We supply joinery shops and vehicle body repairers, who want a hand-held suction-feed paint spray gun with its cup underneath.
We need 30,000 a year, ready to connect and spray.

1. Cup: it holds one litre and leaves no more than 60 ml when the gun is held level. It comes off and goes on by hand, without tools.
2. Floors: with one litre in the cup and the nose pointing straight down, nothing drips from the cup.
3. Paint: up to 50 mPa s and 1.3 kg per litre, delivered at 200 ml/min or more.
4. Air: supplied at 3 to 5 bar. At 3.5 bar the gun uses no more than 400 L/min of free air.
5. Trigger: air starts before paint, and paint stops before air. A full pull takes no more than 30 N at the finger.
6. Settings: fan width, paint and air are each set by hand and stay where they are put. The fan can be laid upright or flat.
7. Size: it fits a locker space 320 mm high, 200 mm long and 125 mm wide, and weighs no more than 950 g empty.
8. Connections: the air inlet and the cup connection on the gun are both male G 1/4 to ISO 228 with a 60 degree inner cone, to suit the hoses and spare cups in use.
9. Handling: with a full cup, at any angle, it takes jolts of twice its weight. The hose may drag sideways with 50 N at its coupling, 50 mm out from the grip. The gun hangs on a 10 mm rail.
10. Cleaning: the paint path is stripped with ordinary spanners and washed in cellulose thinner every day.
11. Maker: a compressed-air fittings works. Assembly is by hand at benches with small presses, and there is no welding or brazing.

**Design reasoning**

## What the loads come to
A litre of the heaviest paint, with cup and lid, is about 1.6 kg. Its centre hangs some 157 mm below the point where the cup's connection enters the gun. With the gun tipped on its side and jolted at twice its weight, that is 32 N × 157 mm = 5 N·m on a G 1/4 joint, the hardest load in the product. The hose adds 50 N × 50 mm = 2.5 N·m at the grip's foot. Air at 5 bar is a mild load, but it asks for sound metal around every passage.

## A litre inside the locker
A 90 mm cup would stand nearly 60 mm taller for the same litre and take the gun past 320 mm. At 111 mm across with a 1.2 mm wall, a litre stands about 110 mm high, and the gun is 279 mm high overall. The cup is drawn from 3003 aluminium sheet and necked by spinning, which asks for a soft alloy, a 9 mm bottom radius and holes drilled after necking.

A screwed lid would need several turns on a thread that paint soon clogs. Instead, three pins in the neck ride up ramps on the lid. The ramps rise 8 mm per turn on a 78 mm circle, about 1.9 degrees, so friction holds them. A 54 degree twist closes the cup and squeezes the gasket by 0.6 mm. The lid is die cast, since it has ribs and a shaped hole, and its ramps are milled.

The pickup tube leans forward and ends 3 mm above the floor. The vent is at the rear, 31 mm from the axis. With the nose straight down, a litre reaches about 28 mm to the rear, so the vent stays dry.

## One solid body with drilled air ways
A body built from tubes would need brazing. Zinc would add 3.9 g for each cm³, and the body has more than 60 cm³, so the gun would pass 950 g. An aluminium die casting 17 mm thick is likely to be porous where the drills cut into it. I choose a drop forging in 6061-T6, parted on its middle plane, with 3 degrees of draft and 1 mm of stock on machined faces.

A forging has no cored passages, so every air way is a straight hole that a drill can reach, and one mouth is closed with a screwed plug. The nozzle and five of the ports share an M10 × 1 thread. The hook is forged in, with a 12.7 mm opening for the rail.

## Getting the paint up
I expect about 0.1 bar of suction at the tip. Lifting paint from a nearly empty cup takes 0.228 m × 1,300 kg/m³ × 9.81 = 2.9 kPa. Friction in the tube, joint and head takes about 3 kPa at 200 ml/min. A 1.4 mm nozzle would need a further 5 kPa and use up the suction; a 1.8 mm bore needs about 2 kPa.

The nozzle is stainless 303, turned from bar. A 3 mm stainless needle shuts on a 60 degree seat 1.3 mm behind the tip. PTFE packing seals it, and a nut takes up wear.

## Two air supplies at one nozzle
The ring gap round the tip gives 4.0 mm² for atomising, two face holes 0.6 mm², and the horn jets 3.3 mm² for the fan. At 3.5 bar, choked flow is about 42 L/min per mm² with a coefficient of 0.8, so 7.9 mm² uses about 330 L/min.

The two supplies must stay apart. The nozzle already seats on a metal cone to seal the paint, and a second metal face would fight the first over length. An O-ring round the nozzle's flange seals radially instead: 1.5 mm cord in a 1.15 mm space, squeezed 23%. It is FFKM because it is washed in thinner.

The air cap is hot-forged brass and seats on the nozzle's front cone. Its horns are wider than the clamp ring's bore, so the ring goes on from behind and pulls on a wire ring sprung into the cap. A PTFE washer between them lets the ring tighten without turning the cap.

## One trigger, two valves
A valve round the needle would save a port, but taking out the needle for washing would disturb the air seal. I put a separate air valve below the needle. The trigger, pressed from 1.6 mm steel, pivots 23.5 mm above the needle and 46.5 mm above the valve stem. The stem touches it at rest, while the needle's collar is 0.9 mm away, so the air valve opens 1.6 mm before the needle moves. Each has its own spring, and release reverses the order.

At full pull I estimate 30 N from the needle, acting at 26 mm, and 11.5 N from the valve. At a finger 62 mm below the pivot that is (30 × 26 + 11.5 × 46.5) / 62 = 21 N.

## Settings that stay put
The fluid knob is on an M12 × 1 thread and limits needle lift from 0 to 3.5 mm; the needle spring loads the thread. The fan and air adjusters share one nut, spindle and knob. If a pressed-on knob were the outer stop, 5 bar would push with 17 N on that press fit. The spindle therefore goes in from inside, and its own shoulder stops it. A squeezed O-ring seals it and holds the setting.

## Making and assembly
The nipples and most nuts are turned from hexagon bar, which suits a fittings works. O-rings, E-clip, locknut, plug and sealing ring are bought.

The needle guide is pressed into the body first, then the plug and air nipple are sealed in. The air valve and both adjusters are built aside and screwed in. Packing, nozzle and paint nipple follow, then the trigger on its pin, the needle from behind, its spring and knob, and the cap with its ring. The lid, with stem, joint and tube, is screwed to the gun, and the cup twists on last.

## Check against the brief
1. Cup: met. It holds 1,160 ml below the neck. Air enters the slanted tube mouth at about 5.3 mm of paint, which leaves under 50 ml.
2. Floors: the vent stays dry. The gasket, and the three pins riveted through the neck below it, are to be tested for leaks. A full cup drips if aimed more than about 45 degrees upward.
3. Paint flow: to be tested; I estimate 240 ml/min.
4. Air: strength met, with about 6 MPa in the head's thin front rim at 5 bar, against a yield of about 275 MPa. Tightness and the 330 L/min are to be tested.
5. Trigger: order met; the 21 N is to be tested with packing friction.
6. Settings: met; the knobs' threads rise less than 2 degrees, so friction holds them, and the cap turns all the way round. The fan needle closes on a drilled edge, so a trace of horn air may pass.
7. Size and mass: met, at 279 × 174 × 111 mm and 830 g.
8. Connections: met, both male G 1/4 with a 60 degree inner cone.
9. Handling: the paint nipple's thread root sees 5,000 N·mm / 56 mm³ = 90 MPa, and the air nipple about 50 MPa, against a yield of some 300 MPa for half-hard C360 bar. The threads' notches, tightening and repeated jolts aren't in these sums and must be worked out before release. The whole cup joint is to be tested. The rail fits.
10. Cleaning: met for stripping, with 9 and 17 mm spanners; the gasket's life in thinner is to be tested.
11. Maker: met; nothing is welded or brazed, and the press fits are at most 10.5 mm across. Bench time for 30,000 a year is still to be worked out.

Some weak spots stay open. A 1 m drop can bend the slim cup joint; the buyer must say whether it has to survive one, which would take a nipple thread larger than M10 and a thicker shank on the joint cone. Only the cap ring's thread holds horn air at the rear; if it leaks in the tightness test, an O-ring must go there. The anodised ring and fluid knob need a little grease. The fluid knob has no outer stop, and beyond about 8 turns its spring no longer shuts the needle, so a removable stop has to be added. The valve's stem seal is renewed with the whole valve seat. The trigger's tip has about 9 mm of free play forward of rest.

design.py (build123d, millimetres) builds the pieces and their assembly, and ends with product, the parts list, where each made piece names the folder of its shop programs. Its other words: bodies: what moves as one, the first standing still; joins: how the copies of a body hold; joints: a tree, each at 0 in the pose drawn; stops: copies that meet at the end of a range; followers: pushed along until they touch; springs: their two ends; order: each copy with the way it comes from, and how far; show: about six seconds of the product at work; in_place: wound, tied or threaded where it sits; yearly: how many are made in a year; spec: the ratings, loads, sizes and flows of such a product; turn: leaves its place by turning; tolerances: datums, sizes and fits that matter, by piece. Part 1 of 2:

FILE: design.py
"""Suction-feed paint spray gun with a one-litre cup. The gun sprays toward -X; the cup stands on the Z axis."""

from functools import cache
from math import cos, radians, sin, tan

from build123d import *


CUT = Mode.SUBTRACT


def point(d, angle=118):
    """The height of a cone of that diameter, such as a drill's point."""
    return d / 2 / tan(radians(angle / 2))


def facing(x, z, angle):
    """A plane at (x, 0, z) that looks out at an angle above +X."""
    return Plane((x, 0, z), x_dir=(0, 1, 0), z_dir=(cos(radians(angle)), 0, sin(radians(angle))))


# Threads: (major diameter, pitch)
G14, G14_DRILL = (13.16, 1.337), 11.8  # G 1/4 to ISO 228, with a 60 degree cone seat: hose and cup joint
M30, M12, M10, M8, M6, M5 = (30, 1), (12, 1), (10, 1), (8, 0.75), (6, 1), (5, 0.5)
PRESS = 0.04  # interference of press fits
STOCK, DRAFT = 1, 3  # on forgings
RIB_DEPTH = 0.4  # on the knobs and the lid

# Body: X runs back from the cup's axis, Z up from the needle's
AXIS_HEIGHT = 232
HALF, EDGE = 8.5, 1.5  # half its thickness, and the radius of its edges
BRIDGE_START, BRIDGE_LENGTH, BRIDGE_SLOPE = (-6, 15.8), 37.5, 12
HOOK_R, HOOK_THICK, HOOK_ARC, TOP_SLOPE = 9.8, 4.2, 245, 24.5
WINDOW_FRONT, WINDOW_BACK, WINDOW_TOP = 18.5, 55, 9.7
FOOT, PAD = -103, -15  # under the grip and under the head
OUTLINE = [  # (x, z, corner radius)
    (77.5, 26.3, 2.2), (79.5, 0, 1), (96.5, 0, 2.2), (96.5, -11.5, 1), (108, -11.5, 2.5), (108, -30, 2.5), (122, FOOT, 2.5),  # back
    (88.5, FOOT, 2.2), (77, -65, 3), (50.3, -70.7, 1.9), (49.2, -66.5, 1.9), (73.5, -58.5, 3),  # finger spur
    (62.5, -22, 3), (62.5, -17, 1), (58, -15, 2.2), (58, -9.5, 2.2),  # round the air valve
    (WINDOW_BACK, -7, 2.2), (WINDOW_BACK, WINDOW_TOP, 3), (WINDOW_FRONT, WINDOW_TOP, 3.5), (WINDOW_FRONT, -6, 4),  # trigger window
    (10, PAD, 4), (-8, PAD, 2.2), (-10.5, 14.8, 2.2)]  # head
HOOK_DISH, SPUR_DISH, DISH_SLOPE = (15, 42, 11, 2.8), (40, -70, 11, 4), 20  # (x, z, radius, half thickness) where the sides close in
BACK, BACK_R, BACK_EDGE = [(114, -18), (89, -27.5), (118.5, -110)], 11, 5  # beavertail, web of the thumb, heel
GRIP_SLOPE, BARREL_D, BARREL_LENGTH = 17, 15, 42
PANEL_CORNER, PANEL_HEIGHT, PANEL_DEPTH = (72.5, -34), 64, 0.7
GROOVES, GROOVE, RIB_PITCH, TOOTH_START = 9, 3, 6.3, 14.5
HEAD_D, HEAD_FACE, HEAD_SHOULDER, HEAD_BELLY, HEAD_TAIL = 30, -21.5, -15, -11, 18
KNOB_FACE, VALVE_FACE, VALVE_Z, PIVOT = 95, 58, -23, (40, 23.5)
LUG_SIZE, LUG_HEIGHT, LUG_DROP = (5, 3), 2, 9.5  # the trigger's forward stop, as forged: on the far side, 1 mm clear of the ear at rest

# Inside the body
HORN_ROOM_D, HORN_ROOM_X = 26.4, -20.5
AIR_ROOM_D, AIR_ROOM_X, AIR_ROOM_LEAD = 18, -15.5, 0.7  # its mouth is so much wider, to lead the divider seal in
AIR_ROOMS = [(HORN_ROOM_D, HEAD_FACE), (HORN_ROOM_D, HORN_ROOM_X), (AIR_ROOM_D + AIR_ROOM_LEAD, HORN_ROOM_X),
             (AIR_ROOM_D, HORN_ROOM_X + point(AIR_ROOM_LEAD, 60)), (AIR_ROOM_D, AIR_ROOM_X)]
PAINT_D, PAINT_END, PACKING_FLOOR = 6, 3.5, 8
NOZZLE_SEAT_X, NOZZLE_TAPPED, M10_DRILL = -5.5, -7, M10[0] - M10[1]
NOZZLE_SEAT = [(M10_DRILL, HEAD_FACE), (M10_DRILL, NOZZLE_SEAT_X), (PAINT_D, NOZZLE_SEAT_X + point(M10_DRILL - PAINT_D, 90))]
NIPPLE_BORE, PAINT_FLOOR, INLET_DEPTH = 5.5, 9.5, 8.5
GUIDE_D, GUIDE_FLOOR = 10.5, 57.5
VALVE_BORE, VALVE_LEAD, VALVE_DEPTH = 8.4, 13, 33.5
VALVE_MOUTH = 2  # a counterbore for the run-out of the valve seat's thread, so that its flange can crush the sealing ring
GALLERY_D, HORN_AIR_D, FAN_SEAT = 6.5, 3, 68
MAIN_AIR_D, AIR_SEAT = 6, 31
PORT_LEAD = 5  # each tool starts so far above its mouth
PORTS = {  # the plane of each mouth, and (tool, size, depth) in the order of cutting
    "needle": (facing(KNOB_FACE, 0, 0), [
        ("flat", 20, 0), ("flat", 11, 19), ("flat", GUIDE_D - 0.2, KNOB_FACE - GUIDE_FLOOR), ("drill", 8.5, 43),
        ("flat", 7.25, KNOB_FACE - PACKING_FLOOR), ("ream", GUIDE_D, KNOB_FACE - GUIDE_FLOOR - 0.5), ("tap", M12, 17.5), ("tap", M8, 85)]),
    "fan": (facing(77, 19, 4.5), [("flat", 19, 0), ("drill", 9, 15), ("drill", GALLERY_D, FAN_SEAT), ("tap", M10, 12)]),
    "valve": (facing(VALVE_FACE, VALVE_Z, 180), [
        ("flat", 15, 0), ("flat", 10.2, VALVE_MOUTH), ("drill", 9, VALVE_LEAD), ("flat", VALVE_BORE - 0.1, VALVE_DEPTH), ("ream", VALVE_BORE, 19), ("tap", M10, 10)]),
    "throttle": (facing(89, FOOT + 0.3, -87), [("flat", 17, 0), ("drill", 9, AIR_SEAT), ("drill", MAIN_AIR_D, 78), ("tap", M10, 12)]),
    "riser": (facing(63.2, 30.5, 96), [("flat", 7, 0), ("drill", 5, 51.5), ("tap", M6, 7.6)]),
    "inlet": (facing(106, FOOT + 2.3, GRIP_SLOPE - 90), [("flat", 13.5, 0), ("drill", 9, INLET_DEPTH + 3), ("tap", M10, INLET_DEPTH + 1.5)]),
    "paint": (facing(0, PAD, -90), [("flat", 9, PAINT_FLOOR), ("drill", NIPPLE_BORE, 14), ("tap", M10, PAINT_FLOOR - 1.5)]),
}
PASSAGES = {  # (from, to, diameter)
    "horn air": (*(PORTS["fan"][0].from_local_coords((0, 0, -depth)) for depth in (98.8, FAN_SEAT)), HORN_AIR_D),
    "centre air": ((AIR_ROOM_X, 6.2, 3.8), (19, 2.5, 14), 3.2),
    "inlet air": ((107.7, 0, -100), (89.5, 0, -76.5), 4.5),
}

# Air cap, ring and nozzle, each size at the gun's X
CAP_D, CAP_FACE_D, CAP_SPOT_D, CAP_HOLE = 27, 22, 10, 3.6
CAP_FACE, CAP_RIM, CAP_BACK = -35.3, -34, -22
HORN_ROOT, HORN_TIP, HORN_R, HORN_THICK, HORN_INSIDE = -28.5, -42.5, 18, 7, (10.3, 13)
CAP_ROOM_D, CAP_ROOM_END, CAP_SEAT = 14, -31.3, 1.5
WIRE_D, WIRE_X, WIRE_ARC = 1.2, -24, 345
HORN_FEED = ((9.9, CAP_BACK), (14.2, -40), 2)  # from and to (radius, x), diameter
HORN_JETS, JET_ANGLE = [(-39.8, 1.2), (-37, 0.8)], 30  # (x, diameter)
FACE_JET_D, FACE_JET_R = 0.6, 3.5
RING_D, RING_FRONT, RING_BACK = 33.6, -27, -15.5
FLUTES, FLUTE_D, FLUTE_DEPTH, FLUTE_LENGTH = 18, 20, 0.55, 9.5
FLUTE_R = (RING_D + FLUTE_D) / 2 - FLUTE_DEPTH
SLIP_D, SLIP_HOLE, SLIP = 28.9, CAP_D - 0.08, 0.8  # PTFE washer between lip and wire ring: it seals the horn air and lets the ring turn without the cap
RING_RELIEF_D, RING_RELIEF = M30[0] + 0.2, (WIRE_X - WIRE_D / 2, -22)
RING_BORE, RING_SEAT_D, RING_LIP = CAP_D + 0.1, M30[0] - M30[1], RING_RELIEF[0] - SLIP
NOZZLE_BORE, NOZZLE_TIP_D, NOZZLE_TIP = 1.8, 2.8, CAP_FACE - 0.3
NOZZLE_AF, NOZZLE_FLANGE, NOZZLE_THREAD = 9, (-23.7, AIR_ROOM_X - 1.5), (AIR_ROOM_X, NOZZLE_TAPPED - 1)
NOZZLE_NECK, NOZZLE_TAPER = NOZZLE_TIP + 1.3, 60  # the needle's cone seat runs into the orifice there
NOZZLE_ROOM = NOZZLE_NECK + point(PAINT_D - NOZZLE_BORE, NOZZLE_TAPER)
DIVIDER_GROOVE_D, DIVIDER_GROOVE = 15.7, (-19.8, -17.8)  # for an O-ring 15.5 x 1.5, which parts centre air from horn air in the head's bore
NOZZLE_FLANGE_D = AIR_ROOM_D - 0.1
NOZZLE_SHOULDER = CAP_BACK - CAP_SEAT + point(NOZZLE_FLANGE_D - CAP_ROOM_D, 90)
AIR_HOLES, AIR_HOLE_D, AIR_HOLE_R = 6, 1.6, 5.8

# Needle, packing and fluid knob
NEEDLE_D, NEEDLE_HOLE = 3, 3.2
PILOT_D, PILOT, LIFT = (1.1, 1.7), 1.6, 3.5  # the tapered pilot meters the paint and wipes the orifice, the cone behind it shuts
NEEDLE_POINT = [(PILOT_D[0], 0), (PILOT_D[1], PILOT), (NEEDLE_D, PILOT + point(NEEDLE_D - PILOT_D[1], NOZZLE_TAPER))]
NEEDLE_X = NOZZLE_NECK - point(NOZZLE_BORE - PILOT_D[1], NOZZLE_TAPER) - PILOT
TAIL_D, TAIL, TAIL_DRILLED = 2.5, 6, 7.2  # the knurled ends of all three needles, pressed in up to their shoulders
COLLAR_X, COLLAR_WAIST_D, COLLAR_WAIST = 34.5, 5, (7.5, 21)
COLLAR_D, COLLAR_LENGTH, COLLAR_PIN_D, COLLAR_PIN = 6.5, 49.5, 4, 21  # the pin guides the spring, stops on the knob and is the handle for cleaning
GUIDE_LENGTH, GUIDE_BORE, GUIDE_WAIST_D, GUIDE_WAIST = 20, COLLAR_D + 0.1, 8.2, (8, 15.5)
PACKING_D, PACKING_BORE, PACKING_LENGTH = 7.2, 3.05, 3
PACKING_AF, PACKING_HEX, PACKING_NOSE, PACKING_NUT_LENGTH = 9, 4, 1, 16.5
KNOB_HEAD_D, KNOB_HEAD, KNOB_RIBS, KNOB_LENGTH = 17, 8, 40, 30.7
KNOB_BORE_D, KNOB_BORE = 6.8, 26.2
KNOB_X = COLLAR_X + COLLAR_LENGTH + COLLAR_PIN + LIFT - KNOB_BORE
NEEDLE_SPRING = (6.2, 0.9, COLLAR_PIN + LIFT)  # outside, wire, fitted length

# Trigger
SHEET, TRIGGER_HALF, EAR_R = 1.6, 10.4, 5
WEB_X, WEB_TOP = 32, 7.3
KEYHOLE_D, KEYHOLE_Z, SLOT_WIDTH, SLOT_TOP = 6.5, -8.5, 4, 1.2
PULL, SLACK = 10, 6  # degrees back to the needle's stop, and forward to the body's lug
TRIGGER_ROWS = [  # sections of the channel: (x and z of its front, lean, half width, corner radius)
    *[(WEB_X, z, 0, TRIGGER_HALF, 3.5) for z in range(36, -7, -6)],
    (32, -12, 0, 10.3, 3.6), (32.4, -18, 0, 9.3, 3.9), (33.2, -24, 0, 8.1, 4.5), (33.9, -30, 0, 7.5, 5), (34.3, -36, 0, 7.2, 5.4),
    (34.5, -42, 0, 7, 5.5), (34.5, -48, 3, 7, 5.5), (33.8, -54, 12, 7, 5.5), (31.8, -58.8, 30, 7, 5.5), (28.2, -62.3, 50, 7, 5.5),
    (23.5, -65, 62, 7, 5.5), (18.5, -67.5, 64, 7, 5.5)]
TRIGGER_BACK = [(42.7, 0), (40.8, -15), (42.3, -30), (42.5, -45), (39.5, -57), (34, -62.8), (26, -63.8)]
PIN_D, PIN_HOLE, PIN_HEAD_D, PIN_HEAD = 4, 4.1, 6.5, 1.2
CLIP_GROOVE, CLIP_THICK, CLIP_SEAT = 3.2, 0.6, (2 * TRIGGER_HALF + 0.4, 2 * TRIGGER_HALF + 1.05)  # for an E-clip DIN 6799

# Air valve, from the shoulder of its seat into the body
SEAT_AF, SEAT_HEX, SEAT_FLANGE_D, SEAT_FLANGE, WASHER = 12, 6.5, 13.5, 1.2, 1
STEM_D, STEM_HOLE, STEM_TIP, VALVE_TRAVEL = 2.5, 2.6, 34.7, 8.3
SEAT_LENGTH, SEAT_BORE = 18, 5
SEAT_WAIST_D, SEAT_WAIST, CROSS_HOLE = 7, (9.5, 14.5), 3.5
SEAT_GROOVE_D, SEAT_GROOVE = 6.8, (15.5, 16.9)  # for an O-ring 6.5 x 1
GLAND_D, GLAND_DEPTH = 5, 5.2  # for an O-ring 2.5 x 1.5
BUSH_LENGTH, BUSH_HOLE = 3, 2.7  # the hole closes a little when the bush is pressed in
STEM_TAIL_D, STEM_TAIL = 2, 6.5
POPPET_D, POPPET_BACK, POPPET_LENGTH = 7.2, 2, 8.2  # its spigot meets the bore's floor before the spring is solid
SEAT_X = VALVE_FACE - WASHER
POPPET_X = SEAT_X + SEAT_LENGTH - 0.5
VALVE_SPRING = (7, 0.6, VALVE_FACE + VALVE_DEPTH - POPPET_X - POPPET_BACK)

# Fan and air adjusters, from the nut's seat outward
NUT_AF, NUT_HEX = 12, 5.2
SMALL_HEAD_D, SMALL_HEAD, SMALL_RIBS, SMALL_NECK_D, SMALL_NECK = 12.5, 6, 30, 7, 5.5
NUT_LENGTH, NUT_POCKET_D, NUT_POCKET = 10.5, SMALL_NECK_D + 0.2, 1.5  # the knob's neck sinks into the pocket
NUT_BORE, NUT_FLOOR = 6.6, -4  # the floor is the spindle's outer stop
SPINDLE_D, SPINDLE_FOOT, SPINDLE_TOP, SPINDLE_TAIL_D = 6.4, -11, 5, 3.5
SPINDLE_GROOVE_D, SPINDLE_GROOVE = 5, (-6.4, -5)  # for an O-ring 5 x 1
FAN_NEEDLE_D, AIR_NEEDLE_D, STROKE = 4, 7.5, 2.5

# Nipples and cup joint
NIPPLE_AF, NIPPLE_HEX, NIPPLE_NOSE, NIPPLE_OUT, HEX_TURN = 14, 5, 12, 5, 14
NIPPLE_COLLAR_D, NIPPLE_DOG, CONE_D = 13, 2.5, 10.5
UNION_AF, UNION_LENGTH, JOINT_D = 17, 14.5, 9
UNION_FLOOR, UNION_TAPPED, UNION_HOLE = 2, 2.4, 9.2
JOINT_HEAD_D, JOINT_HEAD, JOINT_GRIP = 11.2, 4.8, 14  # the cone's shank is pressed so far into the lid's stem, to a floor
JOINT_LAND = 7  # the shank's plain end leads and seals; the knurl follows it, and scores only the bore above
JOINT_Z = AXIS_HEIGHT + PAD - NIPPLE_OUT - NIPPLE_HEX - NIPPLE_NOSE - JOINT_HEAD
LID_STEM_D, LID_STEM_TOP = 17.5, 185
LID_STEM_TAIL, LID_STEM_AF, LID_STEM_TAPPED = 11, 10.5, 9  # the tail's flats key it in the lid
JOINT_FLOOR = LID_STEM_TOP - JOINT_GRIP

# Cup, lid and pickup tube, each size at its height
CUP_D, CUP_WALL, CUP_CORNER, SHOULDER = 111, 1.2, 9, 116
NECK_D, NECK, BAND_D, BAND = 81.5, 131, 83, 134.5
RIVETS, RIVET_Z, RIVET_ANGLE, RIVET_HEAD_D, RIVET_HEAD = 3, 139, 207, 5, 0.9
RIVET_D, RIVET_HOLE, RIVET_GRIP = 2.5, 2.6, CUP_WALL + 0.05
RIVET_PIN_D, RIVET_PIN = 4, 2.4  # the pins ride up the lid's ramps
LID_D, LID_FLAT_D, LID_RIBS = 92, 20, 160
LID_TOP, LID_EDGE, LID_UNDER = 155.5, 149, 144.5
LID_WALL, LID_BOSS, LID_STOCK, LID_DRAFT = 2.5, 4.5, 0.8, 2
LID_HOLE, LID_HOLE_AF = M12[0] + 0.2, LID_STEM_AF + 0.2
VENT_D, VENT_AT = 1.5, (31, 0)  # at the rear, opposite the pickup
SPIGOT_D, SPIGOT_ROOT_D, SPIGOT_BORE, SPIGOT_END, SPIGOT_NECK = 80, 74.5, 70, 134.5, 139.5
RAMP_LEAD, RAMP_TURN, RAMP_ARC, RAMP_SLOT, GAP_D, GAP_ARC = 8, 54, 90, 4, 10, 8
GAP_R, GAP_ANGLE = (SPIGOT_ROOT_D + GAP_D) / 2 + 0.05, RIVET_ANGLE - RAMP_TURN
RAMP_START = RIVET_Z - RIVET_PIN_D / 2 - RAMP_LEAD * RAMP_TURN / 360
RAMP_END = RAMP_START + RAMP_LEAD * RAMP_ARC / 360
GASKET_D, GASKET_HOLE, GASKET, SQUEEZE = 85, 73, 2, 0.6
CUP_TOP = LID_UNDER - GASKET + SQUEEZE
TUBE_D, TUBE_WALL, TUBE_THREAD, TUBE_SEAT_D = 8, 1.2, 10, 8.3
TUBE_STRAIGHT, TUBE_BEND, TUBE_R, TUBE_SLANT = 64, 20, 30, 96.5


def turned(*corners):
    """A solid round Z through corners (diameter, z), closed along the axis."""
    with BuildPart() as part:
        with BuildSketch(Plane.XZ):
            Polygon((0, corners[0][1]), *[(d / 2, z) for d, z in corners if d], (0, corners[-1][1]), align=None)
        revolve(axis=Axis.Z)
    return part.part


def rod(d, start, end):
    return turned((d, start), (d, end))


def drilled(d, mouth, end):
    """A drilled hole along Z, at its full diameter from mouth to end."""
    return turned((d, mouth), (d, end), (0, end + point(d) * (1 if end > mouth else -1)))


def between(start, end, d, lead=3):
    """A drilled passage from one point to another."""
    way = Vector(end) - Vector(start)
    return Plane(start, z_dir=way) * drilled(d, -lead, way.length)


def groove(d, start, end):
    return rod(d + 12, start, end) - rod(d, start, end)


def core(thread):
    """The diameter of a thread's relief and of its first chamfer."""
    return round(thread[0] - 1.4 * thread[1], 1)


def relief(thread):
    return round(max(1.5 * thread[1], 1.5), 1)


def stud(thread, shoulder, end, relieved=True):
    """A male thread with a chamfer at its end, and a relief or a run-out at its shoulder."""
    d, way = thread[0], 1 if end > shoulder else -1
    start = shoulder + way * relief(thread)
    neck = [(core(thread), shoulder), (core(thread), start), (d, start)] if relieved else [(d, shoulder)]
    return turned(*neck, (d, end - way * (d - core(thread)) / 2), (core(thread), end))


def hexagon(af, low, high):
    """A length of hexagon bar with its corners turned off at 30 degrees."""
    rise = 0.11 * af * tan(radians(30))
    with BuildPart() as part:
        with BuildSketch(Plane.XY.offset(low)):
            RegularPolygon(af / 2, 6, major_radius=False)
        extrude(amount=high - low)
        add(turned((0.96 * af, low), (1.18 * af, low + rise), (1.18 * af, high - rise), (0.96 * af, high)), mode=Mode.INTERSECT)
    return part.part


def serrations(d, low, high, count, lean=0):
    """The grooves between the fine ribs of a knob or rim."""
    with BuildPart() as part:
        with BuildSketch(Plane.XY.offset(low)):
            Polygon((d / 2 - RIB_DEPTH, 0), (d / 2 + 0.2, -RIB_DEPTH - 0.2), (d / 2 + 0.2, RIB_DEPTH + 0.2), align=None)
        extrude(amount=high - low, dir=(-tan(radians(lean)), 0, 1))
    return [place * part.part for place in PolarLocations(0, count).local_locations]


def dish(x, z, radius, half):
    """What the die takes off the body's side round a place: the hook and the spur grow thinner toward their tips."""
    rim = radius + (HALF - half) / tan(radians(DISH_SLOPE))
    with BuildPart() as part:
        with BuildSketch(Plane.XZ):
            with BuildLine():
                face = FilletPolyline((0, half), (radius, half), (rim, HALF), (rim + 6, HALF), radius=20)
                Polyline(face @ 1, (rim + 6, HALF + 1), (0, HALF + 1), face @ 0)
            make_face()
        revolve(axis=Axis.Z)
    return Plane.XZ * Pos(x, z) * part.part


def side_edges(half):
    """The edges between the drafted rim of half a forging and its side."""
    rim = [f for f in half.faces() if 0.01 < abs(f.normal_at().Y) < 0.1 and f.bounding_box().max.Y > -0.1]
    return ShapeList(e for f in rim for e in f.edges() if e.bounding_box().max.Y < -0.5)


def grip_back(under=0.0):
    """All that lies ahead of the grip's rounded back, or so far under its skin."""
    with BuildPart() as part:
        with BuildSketch(Plane.XZ):
            with BuildLine():
                FilletPolyline(*BACK, radius=BACK_R)
                Polyline(BACK[2], (-30, BACK[2][1]), (-30, 60), (BACK[0][0], 60), BACK[0])
            make_face()
            if under:
                offset(amount=-under, kind=Kind.INTERSECTION)
        extrude(amount=HALF - under, taper=DRAFT)
        fillet([e for e in side_edges(part.part) if e.center().X > 80 and e.center().Z < -15], BACK_EDGE - under)
    return part.part


def grip_panel():
    """The sunk frame and the grooves between the grip's ribs."""
    lean, low, far = tan(radians(GRIP_SLOPE)), PANEL_HEIGHT - GROOVE, 60
    with BuildPart() as part:
        with BuildSketch(Plane.XZ.offset(HALF)):
            with Locations(PANEL_CORNER):
                Polygon((0, 0), (PANEL_HEIGHT * lean, -PANEL_HEIGHT), (far, -PANEL_HEIGHT), (far, 0), align=None)
                Polygon((GROOVE, 0), (GROOVE + low * lean, -low), (far - GROOVE, -low), (far - GROOVE, 0), align=None, mode=CUT)
                for k in range(GROOVES):
                    top, start = k * RIB_PITCH, TOOTH_START if 2 < k < GROOVES - 1 else 1
                    Polygon((start + top * lean, -top), (start + (top + GROOVE) * lean, -top - GROOVE), (far, -top - GROOVE), (far, -top), align=None)
        extrude(amount=-HALF)
        draft(part.faces().filter_by(Plane.XZ, reverse=True), Plane((0, -HALF, 0), z_dir=(0, 1, 0)), DRAFT)
        add(grip_back(PANEL_DEPTH), mode=CUT)
    return part.part

@cache
def make_body_forging():
    throttle, nose = PORTS["throttle"][0], HEAD_FACE - STOCK
    with BuildPart() as body:
        with BuildSketch(Plane.XZ):
            with BuildLine():
                bridge = PolarLine(BRIDGE_START, BRIDGE_LENGTH, BRIDGE_SLOPE)
                throat = JernArc(bridge @ 1, bridge % 1, HOOK_R, HOOK_ARC)
                tip = JernArc(throat @ 1, throat % 1, HOOK_THICK / 2, -180)
                crown = JernArc(tip @ 1, tip % 1, HOOK_R + HOOK_THICK, 180 - BRIDGE_SLOPE - HOOK_ARC - TOP_SLOPE)
                FilletPolyline(crown @ 1, *[p[:2] for p in OUTLINE], BRIDGE_START, radius=[p[2] for p in OUTLINE])
            make_face()
        extrude(amount=HALF)
        draft(body.faces().filter_by(Plane.XZ, reverse=True), Plane.XZ, DRAFT)
        add([dish(*HOOK_DISH), dish(*SPUR_DISH)], mode=CUT)
        fillet(side_edges(body.part), EDGE)
        add(grip_back(), mode=Mode.INTERSECT)
        add(grip_panel(), mode=CUT)
        mirror(about=Plane.XZ)
        with BuildSketch(Plane.XZ.offset(-HALF)):  # trigger's stop
            with Locations(Pos(PIVOT) * Rot(0, 0, -SLACK) * Pos(-EAR_R, -LUG_DROP)):
                RectangleRounded(*LUG_SIZE, 0.8, align=Align.MAX)
        extrude(amount=-LUG_HEIGHT, taper=DRAFT)
        with BuildSketch():  # head
            with BuildLine():
                Polyline((HEAD_TAIL, 0), (nose - 2.5, 0), (nose, HEAD_D / 2 + STOCK), (HEAD_SHOULDER - 1, HEAD_D / 2 + STOCK),
                         (HEAD_SHOULDER, HEAD_D / 2), (HEAD_BELLY, HEAD_D / 2))
                EllipticalCenterArc((HEAD_BELLY, 0), HEAD_TAIL - HEAD_BELLY, HEAD_D / 2, 0, arc_size=90)
            make_face()
        revolve(axis=Axis.X)
        add(PORTS["needle"][0] * turned((2 * HALF + 0.2, -25), (2 * HALF + 0.2, STOCK), (0, STOCK + 1.5)))  # fluid knob's boss
        add(PORTS["valve"][0] * turned((14.5, -8), (14.5, STOCK), (0, STOCK + 1.2)))  # air valve's boss
        barrel = facing(throttle.origin.X, FOOT, 90 + GRIP_SLOPE) * rod(BARREL_D, -6, BARREL_LENGTH)
        add(barrel & throttle * turned((60, -60), (20, STOCK), (0, STOCK + 1.5)))  # air adjuster's barrel
    return body.part


def port(mouth, cuts):
    """All that the tools of one port take out."""
    with BuildPart() as hole:
        for tool, size, depth in cuts:
            add(drilled(size, PORT_LEAD, -depth) if tool == "drill" else rod(size[0] if tool == "tap" else size, PORT_LEAD, -depth))
    return mouth * hole.part


def head_rooms():
    """Horn air, centre air, the nozzle's thread and cone seat, and the paint chamber"""
    with BuildPart() as rooms:
        add([turned(*AIR_ROOMS), turned(*NOZZLE_SEAT)])
        add(rod(M10[0], AIR_ROOM_X, NOZZLE_TAPPED))
        add(drilled(PAINT_D, NOZZLE_SEAT_X, PAINT_END))
        add(rod(NEEDLE_HOLE, 0, PACKING_FLOOR + 1))
    return rooms.part


def make_body():
    nose = rod(40, -30, HEAD_SHOULDER) - stud(M30, HEAD_SHOULDER, HEAD_FACE)
    with BuildPart() as body:
        add(make_body_forging())
        add([facing(0, 0, 0) * nose, facing(0, 0, 0) * head_rooms(), Plane.XZ * Pos(PIVOT) * rod(PIN_HOLE, -10, 10),
             *[port(*p) for p in PORTS.values()], *[between(*p) for p in PASSAGES.values()]], mode=CUT)
        add(PORTS["valve"][0] * turned((M10_DRILL, -VALVE_LEAD), (0, -VALVE_LEAD - point(M10_DRILL, 90))), mode=CUT)  # leads the O-ring in
    return body.part


def make_cap_forging():
    (root, tip), flange = HORN_INSIDE, CAP_D + 2 * STOCK + 0.6
    with BuildPart() as horns:
        with BuildSketch(Plane.XZ) as side:
            Polygon((root - 1.5, HORN_ROOT), (root, CAP_RIM), (tip, HORN_TIP), (HORN_R - 0.8, HORN_TIP), (HORN_R, HORN_ROOT), align=None)
            fillet(side.vertices().group_by(Axis.Y)[0], 1.5)
            mirror(about=Plane.YZ)
        extrude(amount=HORN_THICK / 2, both=True)
        with BuildSketch(Plane.YZ):
            with Locations((0, HORN_ROOT)):
                Trapezoid(HORN_THICK, HORN_ROOT - HORN_TIP + 1, 90 - DRAFT, rotation=180, align=(Align.CENTER, Align.MIN))
        extrude(amount=HORN_R + 1, both=True, mode=Mode.INTERSECT)
    with BuildPart() as cap:
        add(turned((4, CAP_FACE - 0.9), (CAP_FACE_D, CAP_RIM), (CAP_D - 1, HORN_ROOT - 2.5), (flange, HORN_ROOT), (flange - 0.8, CAP_BACK + STOCK)))
        add(horns.part)
    return cap.part


def cap_jets():
    """(from, to, diameter) of the horns' feeds and jets and of the face holes."""
    holes = [HORN_FEED, ((FACE_JET_R, CAP_FACE), (FACE_JET_R, CAP_FACE + 3), FACE_JET_D)]
    for z, d in HORN_JETS:
        face = HORN_INSIDE[1] + (HORN_INSIDE[0] - HORN_INSIDE[1]) * (z - HORN_TIP) / (CAP_RIM - HORN_TIP)
        holes.append(((face, z), (face + 1.9 * cos(radians(JET_ANGLE)), z + 1.9 * sin(radians(JET_ANGLE))), d))
    return [((side * a[0], 0, a[1]), (side * b[0], 0, b[1]), d) for a, b, d in holes for side in (1, -1)]


def make_air_cap():
    with BuildPart() as cap:
        add(make_cap_forging())
        add(rod(40, HORN_ROOT, 0) - turned((CAP_D, HORN_ROOT), (CAP_D, CAP_BACK - 0.4), (CAP_D - 0.8, CAP_BACK)), mode=CUT)
        with Locations((0, 0, WIRE_X)):
            Torus(CAP_D / 2, WIRE_D / 2, mode=CUT)
        add(turned((CAP_ROOM_D + 2 * CAP_SEAT, CAP_BACK), (CAP_ROOM_D, CAP_BACK - CAP_SEAT)), mode=CUT)  # cone seat
        add(drilled(CAP_ROOM_D, CAP_BACK, CAP_ROOM_END), mode=CUT)
        add([rod(CAP_HOLE, CAP_FACE, CAP_BACK), rod(CAP_SPOT_D, HORN_TIP, CAP_FACE)], mode=CUT)
        add([between(*hole, 1) for hole in cap_jets()], mode=CUT)
    return cap.part


def make_cap_ring():
    with BuildPart() as ring:
        add(turned((RING_D - 3, RING_FRONT), (RING_D, RING_FRONT + 1.5), (RING_D, RING_BACK - 0.5), (RING_D - 1, RING_BACK)))
        add(turned((RING_BORE + 0.4, RING_FRONT), (RING_BORE, RING_FRONT + 0.2), (RING_BORE, RING_LIP)), mode=CUT)
        add([rod(RING_SEAT_D, RING_LIP, RING_BACK), rod(RING_RELIEF_D, *RING_RELIEF), rod(M30[0], RING_RELIEF[1], RING_BACK)], mode=CUT)
        with BuildSketch(Plane.XY.offset(RING_FRONT)):
            with PolarLocations(FLUTE_R, FLUTES):
                Circle(FLUTE_D / 2)
        extrude(amount=FLUTE_LENGTH, mode=CUT)
    return ring.part


def make_wire_ring():
    with BuildPart() as ring:
        Torus(CAP_D / 2, WIRE_D / 2, major_angle=WIRE_ARC)
    return ring.part


def make_nozzle():
    (front, back), seat = NOZZLE_FLANGE, NOZZLE_SEAT_X + point(M10_DRILL - core(M10), 90)
    with BuildPart() as nozzle:
        add(turned((NOZZLE_TIP_D, NOZZLE_TIP), (NOZZLE_TIP_D, NOZZLE_NECK), (NOZZLE_AF + 1, NOZZLE_NECK + point(NOZZLE_AF + 1 - NOZZLE_TIP_D, 80)), (NOZZLE_AF + 1, front)))
        with BuildSketch(Plane.XY.offset(front)):
            RegularPolygon(NOZZLE_AF / 2, 6, major_radius=False, rotation=30)
        extrude(amount=NOZZLE_TIP - front, mode=Mode.INTERSECT)
        cone = CAP_ROOM_D + 2 * (front - CAP_BACK + CAP_SEAT)
        add(turned((cone, front), (NOZZLE_FLANGE_D, NOZZLE_SHOULDER), (NOZZLE_FLANGE_D, back - 0.3), (NOZZLE_FLANGE_D - 0.6, back)))
        add(groove(DIVIDER_GROOVE_D, *DIVIDER_GROOVE), mode=CUT)
        add(turned((core(M10), back), (core(M10), seat), (PAINT_D + 0.6, seat + point(core(M10) - PAINT_D - 0.6, 90))))
        add(stud(M10, *NOZZLE_THREAD, relieved=False))
        add(turned((NOZZLE_BORE, NOZZLE_TIP), (NOZZLE_BORE, NOZZLE_NECK), (PAINT_D, NOZZLE_ROOM), (PAINT_D, 0)), mode=CUT)
        with BuildSketch(Plane.XY.offset(front)):
            with PolarLocations(AIR_HOLE_R, AIR_HOLES):
                Circle(AIR_HOLE_D / 2)
        extrude(amount=back - front, mode=CUT)
    return nozzle.part


def tail(d, shoulder, length):
    """The end of a rod that is pressed into a hole of diameter d."""
    return turned((d + PRESS, shoulder), (d + PRESS, shoulder + length - 0.3), (d + PRESS - 0.6, shoulder + length))


def tail_hole(d=TAIL_D):
    return drilled(d - 0.1, 0, TAIL_DRILLED) + turned((d + 0.2, 0), (d, 0.1), (d, TAIL_DRILLED - 0.6))


def make_needle():
    with BuildPart() as needle:
        add(turned(*NEEDLE_POINT, (NEEDLE_D, COLLAR_X - NEEDLE_X)))
        add(tail(TAIL_D, COLLAR_X - NEEDLE_X, TAIL))
    return needle.part


def make_needle_collar():
    end = COLLAR_LENGTH + COLLAR_PIN
    with BuildPart() as collar:
        add(rod(COLLAR_D, 0, COLLAR_LENGTH))
        chamfer(collar.edges().filter_by(GeomType.CIRCLE), 0.2)
        add(turned((COLLAR_PIN_D, COLLAR_LENGTH), (COLLAR_PIN_D, end - 0.3), (COLLAR_PIN_D - 0.6, end)))
        add([groove(COLLAR_WAIST_D, *COLLAR_WAIST), tail_hole()], mode=CUT)
    return collar.part


def make_needle_guide():
    nose, d = GUIDE_FLOOR - WINDOW_BACK, GUIDE_D + PRESS
    with BuildPart() as guide:
        add(turned((7.8, 0), (8.4, 0.3), (8.4, nose), (d - 0.8, nose), (d, nose + 1), (d, GUIDE_LENGTH - 0.3), (d - 0.6, GUIDE_LENGTH)))
        add(groove(GUIDE_WAIST_D, *GUIDE_WAIST), mode=CUT)  # the air rises round the waist
        add(rod(GUIDE_BORE, 0, GUIDE_LENGTH), mode=CUT)
    return guide.part


def make_washer(outer, inner, length):
    with BuildPart() as washer:
        with BuildSketch():
            Circle(outer / 2)
            Circle(inner / 2, mode=CUT)
        extrude(amount=length)
    return washer.part


def make_packing():
    return make_washer(PACKING_D, PACKING_BORE, PACKING_LENGTH)


def make_slip_washer():
    return make_washer(SLIP_D, SLIP_HOLE, SLIP)


def make_spring(outer, wire, length):
    return make_washer(outer, outer - 2 * wire, length)


def make_packing_nut():
    with BuildPart() as nut:
        add(hexagon(PACKING_AF, PACKING_NUT_LENGTH - PACKING_HEX, PACKING_NUT_LENGTH))
        add(stud(M8, PACKING_NUT_LENGTH - PACKING_HEX, PACKING_NOSE))
        add(rod(core(M8), 0, PACKING_NOSE))
        add(rod(NEEDLE_HOLE, 0, PACKING_NUT_LENGTH), mode=CUT)
    return nut.part


def knob_head(d, low, high, ribs):
    with BuildPart() as head:
        add(turned((d - 1.6, low), (d, low + 0.8), (d, high - 1), (d - 2, high)))
        add(serrations(d, low, high, ribs), mode=CUT)
    return head.part


def make_fluid_knob():
    with BuildPart() as knob:
        add(knob_head(KNOB_HEAD_D, KNOB_LENGTH - KNOB_HEAD, KNOB_LENGTH, KNOB_RIBS))
        add(stud(M12, KNOB_LENGTH - KNOB_HEAD, 0, relieved=False))
        add(rod(KNOB_BORE_D, 0, KNOB_BORE), mode=CUT)
    return knob.part


def channel(under=0.0, reach=18):
    """The trigger's outer skin, or one so far under it, filled and run on behind."""
    with BuildPart() as part:
        for x, z, lean, half, r in TRIGGER_ROWS:
            with BuildSketch(Plane((x, 0, z)).rotated((0, lean, 0))):
                with BuildLine():
                    side = FilletPolyline((reach, half - under), (under, half - under), (under, under - half), (reach, under - half), radius=r - under)
                    Line(side @ 1, side @ 0)
                make_face()
        loft()
    return part.part


def keyhole():
    with BuildSketch(Plane.YZ) as hole:
        with Locations((0, KEYHOLE_Z)):
            Circle(KEYHOLE_D / 2)
        SlotCenterPoint((0, KEYHOLE_Z / 2), (0, SLOT_TOP), SLOT_WIDTH)
    return hole.sketch


def make_trigger():
    with BuildPart() as trigger:
        add(channel())
        with BuildSketch(Plane.XZ):
            with BuildLine():
                ear = CenterArc(PIVOT, EAR_R, -5, 185)
                back = Spline(ear @ 0, *TRIGGER_BACK)
                FilletPolyline(back @ 1, (25, -60), (28, WEB_TOP), (PIVOT[0] - EAR_R, WEB_TOP), ear @ 1, radius=[0, 0, 1.5])
            make_face()
        extrude(amount=12, both=True, mode=Mode.INTERSECT)
        add(channel(SHEET), mode=CUT)
        extrude(keyhole(), 40, mode=CUT)
        add(Plane.XZ * Pos(PIVOT) * rod(PIN_HOLE, -12, 12), mode=CUT)
    return trigger.part


def make_pivot_pin():
    with BuildPart() as pin:
        add(turned((PIN_HEAD_D - 1, -PIN_HEAD), (PIN_HEAD_D, 0.4 - PIN_HEAD), (PIN_HEAD_D, 0)))
        add(turned((PIN_D, 0), (PIN_D, CLIP_SEAT[1] + 1), (PIN_D - 0.6, CLIP_SEAT[1] + 1.3)))
        add(groove(CLIP_GROOVE, *CLIP_SEAT), mode=CUT)
    return pin.part


def make_valve_seat():
    land = VALVE_BORE - 0.1
    with BuildPart() as seat:
        add(turned((SEAT_AF - 0.5, -SEAT_HEX), (SEAT_FLANGE_D, 0.6 - SEAT_HEX), (SEAT_FLANGE_D, -SEAT_FLANGE)))
        with BuildSketch():
            RegularPolygon(SEAT_AF / 2, 6, major_radius=False, rotation=30)
        extrude(amount=-SEAT_HEX, mode=Mode.INTERSECT)
        add([rod(SEAT_FLANGE_D, -SEAT_FLANGE, 0), stud(M10, 0, SEAT_WAIST[0], relieved=False), rod(SEAT_WAIST_D, *SEAT_WAIST)])
        add(turned((land, SEAT_WAIST[1]), (land, SEAT_LENGTH - 0.3), (land - 0.6, SEAT_LENGTH)))
        add(groove(SEAT_GROOVE_D, *SEAT_GROOVE), mode=CUT)
        add([drilled(SEAT_BORE, SEAT_LENGTH, SEAT_WAIST[0]), rod(STEM_HOLE, -SEAT_HEX, SEAT_LENGTH)], mode=CUT)
        add(rod(GLAND_D, -SEAT_HEX, GLAND_DEPTH - SEAT_HEX), mode=CUT)
        add(Plane.YZ * Pos(0, sum(SEAT_WAIST) / 2) * rod(CROSS_HOLE, -5, 5), mode=CUT)
    return seat.part


def make_stem_bush():
    with BuildPart() as bush:
        add(tail(GLAND_D, 0, BUSH_LENGTH))
        add(rod(BUSH_HOLE, 0, BUSH_LENGTH), mode=CUT)
    return bush.part


def make_valve_stem():
    with BuildPart() as stem:
        add(rod(STEM_D, 0, POPPET_X - STEM_TIP))
        fillet(stem.edges().sort_by(Axis.Z)[0], 1)
        add(tail(STEM_TAIL_D - PRESS / 2, POPPET_X - STEM_TIP, STEM_TAIL))
    return stem.part


def make_poppet():
    with BuildPart() as poppet:
        add(turned((SEAT_BORE - 1, 0), (SEAT_BORE + 1, 1), (POPPET_D, 1.2), (POPPET_D, POPPET_BACK), (5.6, POPPET_BACK), (5.2, POPPET_LENGTH)))
        add(rod(STEM_TAIL_D, 0, STEM_TAIL), mode=CUT)
    return poppet.part


def make_adjuster_nut():
    with BuildPart() as nut:
        add([hexagon(NUT_AF, 0, NUT_HEX), stud(M10, 0, -NUT_LENGTH)])
        add(turned((NUT_BORE + 0.6, -NUT_LENGTH), (NUT_BORE, point(0.6, 60) - NUT_LENGTH), (NUT_BORE, NUT_FLOOR)), mode=CUT)
        add([rod(M5[0], NUT_FLOOR, NUT_POCKET), rod(NUT_POCKET_D, NUT_POCKET, NUT_HEX)], mode=CUT)
    return nut.part

def make_adjuster_spindle():
    """Thread, seal and outer stop are one piece: the knob only turns it, and the needle is only pushed"""
    with BuildPart() as spindle:
        add(rod(SPINDLE_D, SPINDLE_FOOT, NUT_FLOOR))
        chamfer(spindle.edges().sort_by(Axis.Z)[0], 0.3)
        add([stud(M5, NUT_FLOOR, SPINDLE_TOP), tail(SPINDLE_TAIL_D, SPINDLE_TOP, TAIL)])
        add([groove(SPINDLE_GROOVE_D, *SPINDLE_GROOVE), Pos(0, 0, SPINDLE_FOOT) * tail_hole()], mode=CUT)
    return spindle.part


def make_adjuster_knob():
    with BuildPart() as knob:
        add([knob_head(SMALL_HEAD_D, SMALL_NECK, SMALL_NECK + SMALL_HEAD, SMALL_RIBS), rod(SMALL_NECK_D, 0, SMALL_NECK)])
        add(tail_hole(SPINDLE_TAIL_D), mode=CUT)
    return knob.part


def adjuster_needle(d, seat_d, seat_depth, angle):
    """From its shoulder on the spindle's foot: the cone meets the seat's edge when it is screwed in by the stroke"""
    edge = STROKE - SPINDLE_FOOT - seat_depth
    with BuildPart() as needle:
        add(turned((seat_d - 1.5, edge - point(1.5, angle)), (d, edge + point(d - seat_d, angle)), (d, 0)))
        add(tail(TAIL_D, 0, TAIL))
    return needle.part


def make_fan_needle():
    return adjuster_needle(FAN_NEEDLE_D, HORN_AIR_D, FAN_SEAT + point(GALLERY_D - HORN_AIR_D), 60)


def make_air_needle():
    return adjuster_needle(AIR_NEEDLE_D, MAIN_AIR_D, AIR_SEAT + point(M10_DRILL - MAIN_AIR_D), 90)


def nipple(shank):
    end = NIPPLE_HEX + NIPPLE_NOSE
    with BuildPart() as part:
        add([hexagon(NIPPLE_AF, 0, NIPPLE_HEX), stud(G14, NIPPLE_HEX, end), *shank])
        add(turned((NIPPLE_BORE, -20), (NIPPLE_BORE, end - point(CONE_D - NIPPLE_BORE, 60)), (CONE_D, end)), mode=CUT)
    return part.part


def make_air_nipple():
    """Its collar is tightened on a spot face in the heel"""
    return nipple([rod(NIPPLE_COLLAR_D, -NIPPLE_OUT, 0), stud(M10, -NIPPLE_OUT, -NIPPLE_OUT - INLET_DEPTH)])


def make_paint_nipple():
    """Its plain end is tightened on the port's floor"""
    foot = -NIPPLE_OUT - PAINT_FLOOR
    return nipple([stud(M10, 0, foot + NIPPLE_DOG, relieved=False), rod(core(M10), foot, 0)])


def make_joint_cone():
    d, tip = JOINT_D + PRESS, JOINT_FLOOR - JOINT_Z
    with BuildPart() as cone:
        add(turned((JOINT_HEAD_D, 0), (JOINT_HEAD_D, JOINT_HEAD - point(JOINT_HEAD_D - CONE_D, 60)), (7, JOINT_HEAD + point(CONE_D - 7, 60))))
        add(turned((d, 0), (d, tip + 1), (d - 0.6, tip)))
        add(rod(NIPPLE_BORE, -30, 10), mode=CUT)
    return cone.part


def make_union_nut():
    top = UNION_LENGTH - UNION_FLOOR
    with BuildPart() as nut:
        add(hexagon(UNION_AF, -UNION_FLOOR, top))
        add([rod(UNION_HOLE, -UNION_FLOOR, top), rod(G14_DRILL, 0, top), rod(G14[0], UNION_TAPPED, top)], mode=CUT)
    return nut.part


def make_lid_stem():
    top, floor, r = LID_STEM_TOP - LID_TOP, JOINT_FLOOR - LID_TOP, LID_STEM_D / 2
    with BuildPart() as stem:
        with BuildSketch(Plane.XZ):
            with BuildLine():
                FilletPolyline((0, 0), (r, 0), (r, top - 9), (r - 1.3, top), (0, top), radius=[0, 60, 1.5])
                Line((0, top), (0, 0))
            make_face()
        revolve(axis=Axis.Z)
        add(stud(M12, 0, -LID_STEM_TAIL, relieved=False) & Box(2 * M12[0], LID_STEM_AF, 2 * LID_STEM_TAIL, mode=Mode.PRIVATE))
        add([rod(JOINT_D, top, floor), rod(M8[0], floor, 0), rod(TUBE_SEAT_D, -LID_STEM_TAIL, floor - LID_STEM_TAPPED)], mode=CUT)
    return stem.part


def make_lid_casting():
    r, boss, inside, parting = LID_D / 2, LID_FLAT_D / 2, LID_TOP - LID_WALL - 0.2, LID_UNDER - LID_STOCK
    with BuildPart() as lid:
        with BuildSketch(Plane.XZ) as section:
            with BuildLine():
                dome = TangentArc((boss, LID_TOP), (r - (LID_EDGE - parting) * tan(radians(LID_DRAFT)), LID_EDGE), tangent=(1, -0.08))
                under = TangentArc((boss + 2, inside), (SPIGOT_BORE / 2 - 0.8, LID_EDGE), tangent=(1, -0.09))
                Polyline(dome @ 1, (r, parting), (SPIGOT_D / 2 + 0.9, parting), (SPIGOT_D / 2 + 0.6, SPIGOT_END - LID_STOCK),
                         (SPIGOT_BORE / 2, SPIGOT_END - LID_STOCK), under @ 1)
                Polyline(under @ 0, (boss + 1, LID_TOP - LID_BOSS), (0, LID_TOP - LID_BOSS), (0, LID_TOP), dome @ 0)
            make_face()
            fillet([section.vertices().sort_by_distance(corner)[0] for corner in (under @ 0, under @ 1, (SPIGOT_D / 2, parting))], 1.5)
        revolve(axis=Axis.Z)
        with BuildSketch(Plane.XY.offset(LID_TOP - LID_BOSS)):
            Circle(LID_HOLE / 2)
            Rectangle(2 * LID_HOLE, LID_HOLE_AF, mode=Mode.INTERSECT)
        extrude(amount=LID_BOSS, taper=-LID_DRAFT, mode=CUT)
        add(serrations(LID_D, parting, LID_EDGE + 1, LID_RIBS, LID_DRAFT), mode=CUT)
    return lid.part


def ramp():
    """One gap in the lid's spigot, and the ramp that rises from it to a stop"""
    with BuildPart() as part:
        with BuildSketch(Plane.XZ):
            with Locations((SPIGOT_D / 2 - 1, 0)):
                Rectangle(5, RAMP_SLOT, align=(Align.CENTER, Align.MIN))
        with BuildLine():
            Helix(RAMP_LEAD, RAMP_END - RAMP_START, SPIGOT_D / 2 - 1)
        sweep(is_frenet=True)
    with BuildPart() as gap:
        with BuildSketch(Plane.XY.offset(SPIGOT_END - 1)):
            with BuildLine(mode=Mode.PRIVATE):
                arc = CenterArc((0, 0), GAP_R, -GAP_ARC / 2, GAP_ARC)
            SlotArc(arc, GAP_D)
        extrude(amount=SPIGOT_NECK - SPIGOT_END + 1.5)
    return [gap.part, Pos(0, 0, RAMP_START) * part.part, Rot(0, 0, RAMP_ARC) * Pos(GAP_R, 0) * rod(GAP_D, RAMP_END, SPIGOT_NECK + 0.5)]


def make_lid():
    ramps = [Rot(0, 0, GAP_ANGLE + 360 * k / RIVETS) * cut for cut in ramp() for k in range(RIVETS)]
    with BuildPart() as lid:
        add(turned((SPIGOT_D - 2, SPIGOT_END), (SPIGOT_D, SPIGOT_END + 1), (SPIGOT_D, SPIGOT_NECK)))
        add(ramps, mode=CUT)
        add(turned((SPIGOT_ROOT_D, SPIGOT_END), (SPIGOT_ROOT_D, LID_UNDER), (LID_D + 1, LID_UNDER), (LID_D + 1, LID_TOP + 1)))
        add(make_lid_casting(), mode=Mode.INTERSECT)
        add(Pos(VENT_AT) * rod(VENT_D, LID_UNDER, LID_TOP), mode=CUT)
    return lid.part


def make_lid_gasket():
    return make_washer(GASKET_D, GASKET_HOLE, GASKET)


def make_pickup_tube():
    with BuildPart() as tube:
        with BuildLine(Plane.XZ):
            drop = Line((0, 0), (0, -TUBE_STRAIGHT))
            bend = JernArc(drop @ 1, drop % 1, TUBE_R, -TUBE_BEND)
            PolarLine(bend @ 1, TUBE_SLANT, -90 - TUBE_BEND)
        with BuildSketch():
            Circle(TUBE_D / 2)
            Circle(TUBE_D / 2 - TUBE_WALL, mode=CUT)
        sweep()
    return tube.part


RIVET_PLACES = [Rot(0, 0, RIVET_ANGLE + 360 * k / RIVETS) * Pos(BAND_D / 2 - RIVET_GRIP, 0, RIVET_Z) * Rot(0, 90, 0) for k in range(RIVETS)]


def cup_skin():
    """The cup's outside, from the middle of its floor to its rim."""
    with BuildLine() as skin:
        FilletPolyline((0, 0), (CUP_D / 2, 0), (CUP_D / 2, SHOULDER), (NECK_D / 2, NECK), (NECK_D / 2, BAND - 1), (BAND_D / 2, BAND),
                       (BAND_D / 2, CUP_TOP), radius=[CUP_CORNER, 14, 5, 0.8, 1.5])
    return skin.wire()


def make_cup():
    with BuildPart() as cup:
        with BuildSketch(Plane.XZ):
            with BuildLine():
                add(cup_skin())
                offset(amount=CUP_WALL, side=Side.LEFT)
            make_face()
        revolve(axis=Axis.Z)
        add([place * rod(RIVET_HOLE, -2, 3) for place in RIVET_PLACES], mode=CUT)
    return cup.part


def make_rivet():
    with BuildPart() as rivet:
        add(turned((RIVET_PIN_D - 0.6, -RIVET_PIN), (RIVET_PIN_D, 0.3 - RIVET_PIN), (RIVET_PIN_D, 0), (RIVET_D, 0), (RIVET_D, RIVET_GRIP)))
        add(rod(RIVET_HEAD_D, RIVET_GRIP, RIVET_GRIP + RIVET_HEAD))
        fillet(rivet.edges().sort_by(Axis.Z)[-1], 0.7)
    return rivet.part


# Bought parts
def make_o_ring(bore, cord):
    with BuildPart() as ring:
        Torus((bore + cord) / 2, cord / 2)
    return ring.part


def make_e_clip():
    with BuildPart() as clip:
        add(make_washer(7, CLIP_GROOVE, CLIP_THICK))
        Box(4, 2.7, 2, align=(Align.MIN, Align.CENTER, Align.CENTER), mode=CUT)
    return clip.part


def make_plug():
    with BuildPart() as plug:
        add(turned((4.8, -6), (M6[0], -5.4), (M6[0], 0)))
        with BuildSketch():
            RegularPolygon(1.5, 6, major_radius=False)
        extrude(amount=-2.3, mode=CUT)
    return plug.part


def make_locknut():
    with BuildPart() as nut:
        add(hexagon(17, 0, 4))
        add(rod(M12[0], 0, 4), mode=CUT)
    return nut.part


GUN = Pos(0, 0, AXIS_HEIGHT)
FAN, THROTTLE, INLET, PAINT, RISER = (GUN * PORTS[name][0].location for name in ("fan", "throttle", "inlet", "paint", "riser"))
PIN = GUN * Pos(PIVOT[0], -TRIGGER_HALF, PIVOT[1]) * Rot(-90, 0, 0)
TUBE = Pos(0, 0, JOINT_FLOOR - 0.5)


def along(x, z=0):
    """The place of a piece whose Z lies along the gun."""
    return GUN * Pos(x, 0, z) * Rot(0, 90, 0)


if __name__ == "__main__":
    adjuster_nut, spindle, adjuster_knob, knob_ring, rivet = make_adjuster_nut(), make_adjuster_spindle(), make_adjuster_knob(), make_o_ring(5, 1), make_rivet()
    assembly = Compound(children=[
        GUN * make_body(),  # Body-1
        along(0) * make_air_cap(),  # Air cap-1
        along(0) * make_cap_ring(),  # Cap ring-1
        along(RING_LIP) * make_slip_washer(),  # Slip washer-1
        along(WIRE_X) * make_wire_ring(),  # Wire ring-1
        along(0) * make_nozzle(),  # Nozzle-1
        along(sum(DIVIDER_GROOVE) / 2) * make_o_ring(15.5, 1.5),  # Divider seal-1
        along(NEEDLE_X) * make_needle(),  # Needle-1
        along(COLLAR_X) * make_needle_collar(),  # Needle collar-1
        along(WINDOW_BACK) * make_needle_guide(),  # Needle guide-1
        along(PACKING_FLOOR) * make_packing(),  # Packing-1
        along(PACKING_FLOOR + PACKING_LENGTH) * make_packing_nut(),  # Packing nut-1
        along(COLLAR_X + COLLAR_LENGTH) * make_spring(*NEEDLE_SPRING),  # Needle spring-1
        along(KNOB_X) * make_fluid_knob(),  # Fluid knob-1
        GUN * make_trigger(),  # Trigger-1
        PIN * make_pivot_pin(),  # Pivot pin-1
        PIN * Pos(0, 0, CLIP_SEAT[0]) * make_e_clip(),  # E-clip-1
        along(SEAT_X, VALVE_Z) * make_valve_seat(),  # Valve seat-1
        along(SEAT_X, VALVE_Z) * make_washer(14, 10.2, WASHER),  # Sealing ring-1
        along(SEAT_X + sum(SEAT_GROOVE) / 2, VALVE_Z) * make_o_ring(6.5, 1),  # Seat O-ring-1
        along(SEAT_X - SEAT_HEX, VALVE_Z) * make_stem_bush(),  # Stem bush-1
        along(SEAT_X - SEAT_HEX + (BUSH_LENGTH + GLAND_DEPTH) / 2, VALVE_Z) * make_o_ring(2.5, 1.5),  # Stem O-ring-1
        along(STEM_TIP, VALVE_Z) * make_valve_stem(),  # Valve stem-1
        along(POPPET_X, VALVE_Z) * make_poppet(),  # Poppet-1
        along(POPPET_X + POPPET_BACK, VALVE_Z) * make_spring(*VALVE_SPRING),  # Valve spring-1
        *[mouth * adjuster_nut for mouth in (FAN, THROTTLE)],  # Adjuster nut
        *[mouth * spindle for mouth in (FAN, THROTTLE)],  # Adjuster spindle
        *[mouth * Pos(0, 0, SPINDLE_TOP) * adjuster_knob for mouth in (FAN, THROTTLE)],  # Adjuster knob
        *[mouth * Pos(0, 0, sum(SPINDLE_GROOVE) / 2) * knob_ring for mouth in (FAN, THROTTLE)],  # Knob O-ring
        FAN * Pos(0, 0, SPINDLE_FOOT) * make_fan_needle(),  # Fan needle-1
        THROTTLE * Pos(0, 0, SPINDLE_FOOT) * make_air_needle(),  # Air needle-1
        RISER * make_plug(),  # Passage plug-1
        INLET * Pos(0, 0, NIPPLE_OUT) * make_air_nipple(),  # Air nipple-1
        PAINT * Pos(0, 0, NIPPLE_OUT) * Rot(0, 0, HEX_TURN) * make_paint_nipple(),  # Paint nipple-1
        Pos(0, 0, JOINT_Z) * make_joint_cone(),  # Joint cone-1
        Pos(0, 0, JOINT_Z) * Rot(0, 0, HEX_TURN) * make_union_nut(),  # Union nut-1
        Pos(0, 0, LID_TOP) * make_lid_stem(),  # Lid stem-1
        Location() * make_lid(),  # Lid-1
        Pos(0, 0, LID_TOP - LID_BOSS) * Rot(180, 0, 0) * make_locknut(),  # Locknut-1
        Pos(0, 0, LID_UNDER - GASKET) * make_lid_gasket(),  # Lid gasket-1
        TUBE * make_pickup_tube(),  # Pickup tube-1
        Location() * make_cup(),  # Cup-1
        *[place * rivet for place in RIVET_PLACES],  # Rivet
    ])


def spot(place, z, x=0):
    return (place * Pos(x, 0, z)).position


def thread(male, size, start, end, place=Location()):
    return {"male": male, "d": size[0], "pitch": size[1], "from": spot(place, start), "to": spot(place, end)}


def made(folder, material, finish, *threads, **more):
    return {"folder": folder, "material": material, "finish": finish, **({"threads": list(threads)} if threads else {}), **more}


def joint(name, kind, place, on="gun", **more):
    return {"name": name, "type": kind, "on": on, "moves": name, "at": place.position, "axis": Plane(place).z_dir, **more}


def put(copy, way=None, travel=20):
    return {"put": [copy], **({"from": way, "travel": travel} if way else {})}


def adjuster_steps(name, n, needle, mouth, travel):
    out = Plane(mouth).z_dir
    steps = [put(f"Adjuster spindle-{n}"), put(f"Knob O-ring-{n}", -out, 12), put(needle, -out), put(f"Adjuster nut-{n}", out, 25), put(f"Adjuster knob-{n}", out)]
    return [{"group": name, "steps": steps}, put("@" + name, out, travel)]


BRASS, ALLOY, STAINLESS, WIRE, RED = "brass C360", "aluminium 6061-T6", "stainless steel 303", "stainless spring steel 301", "#b01820 anodised aluminium"
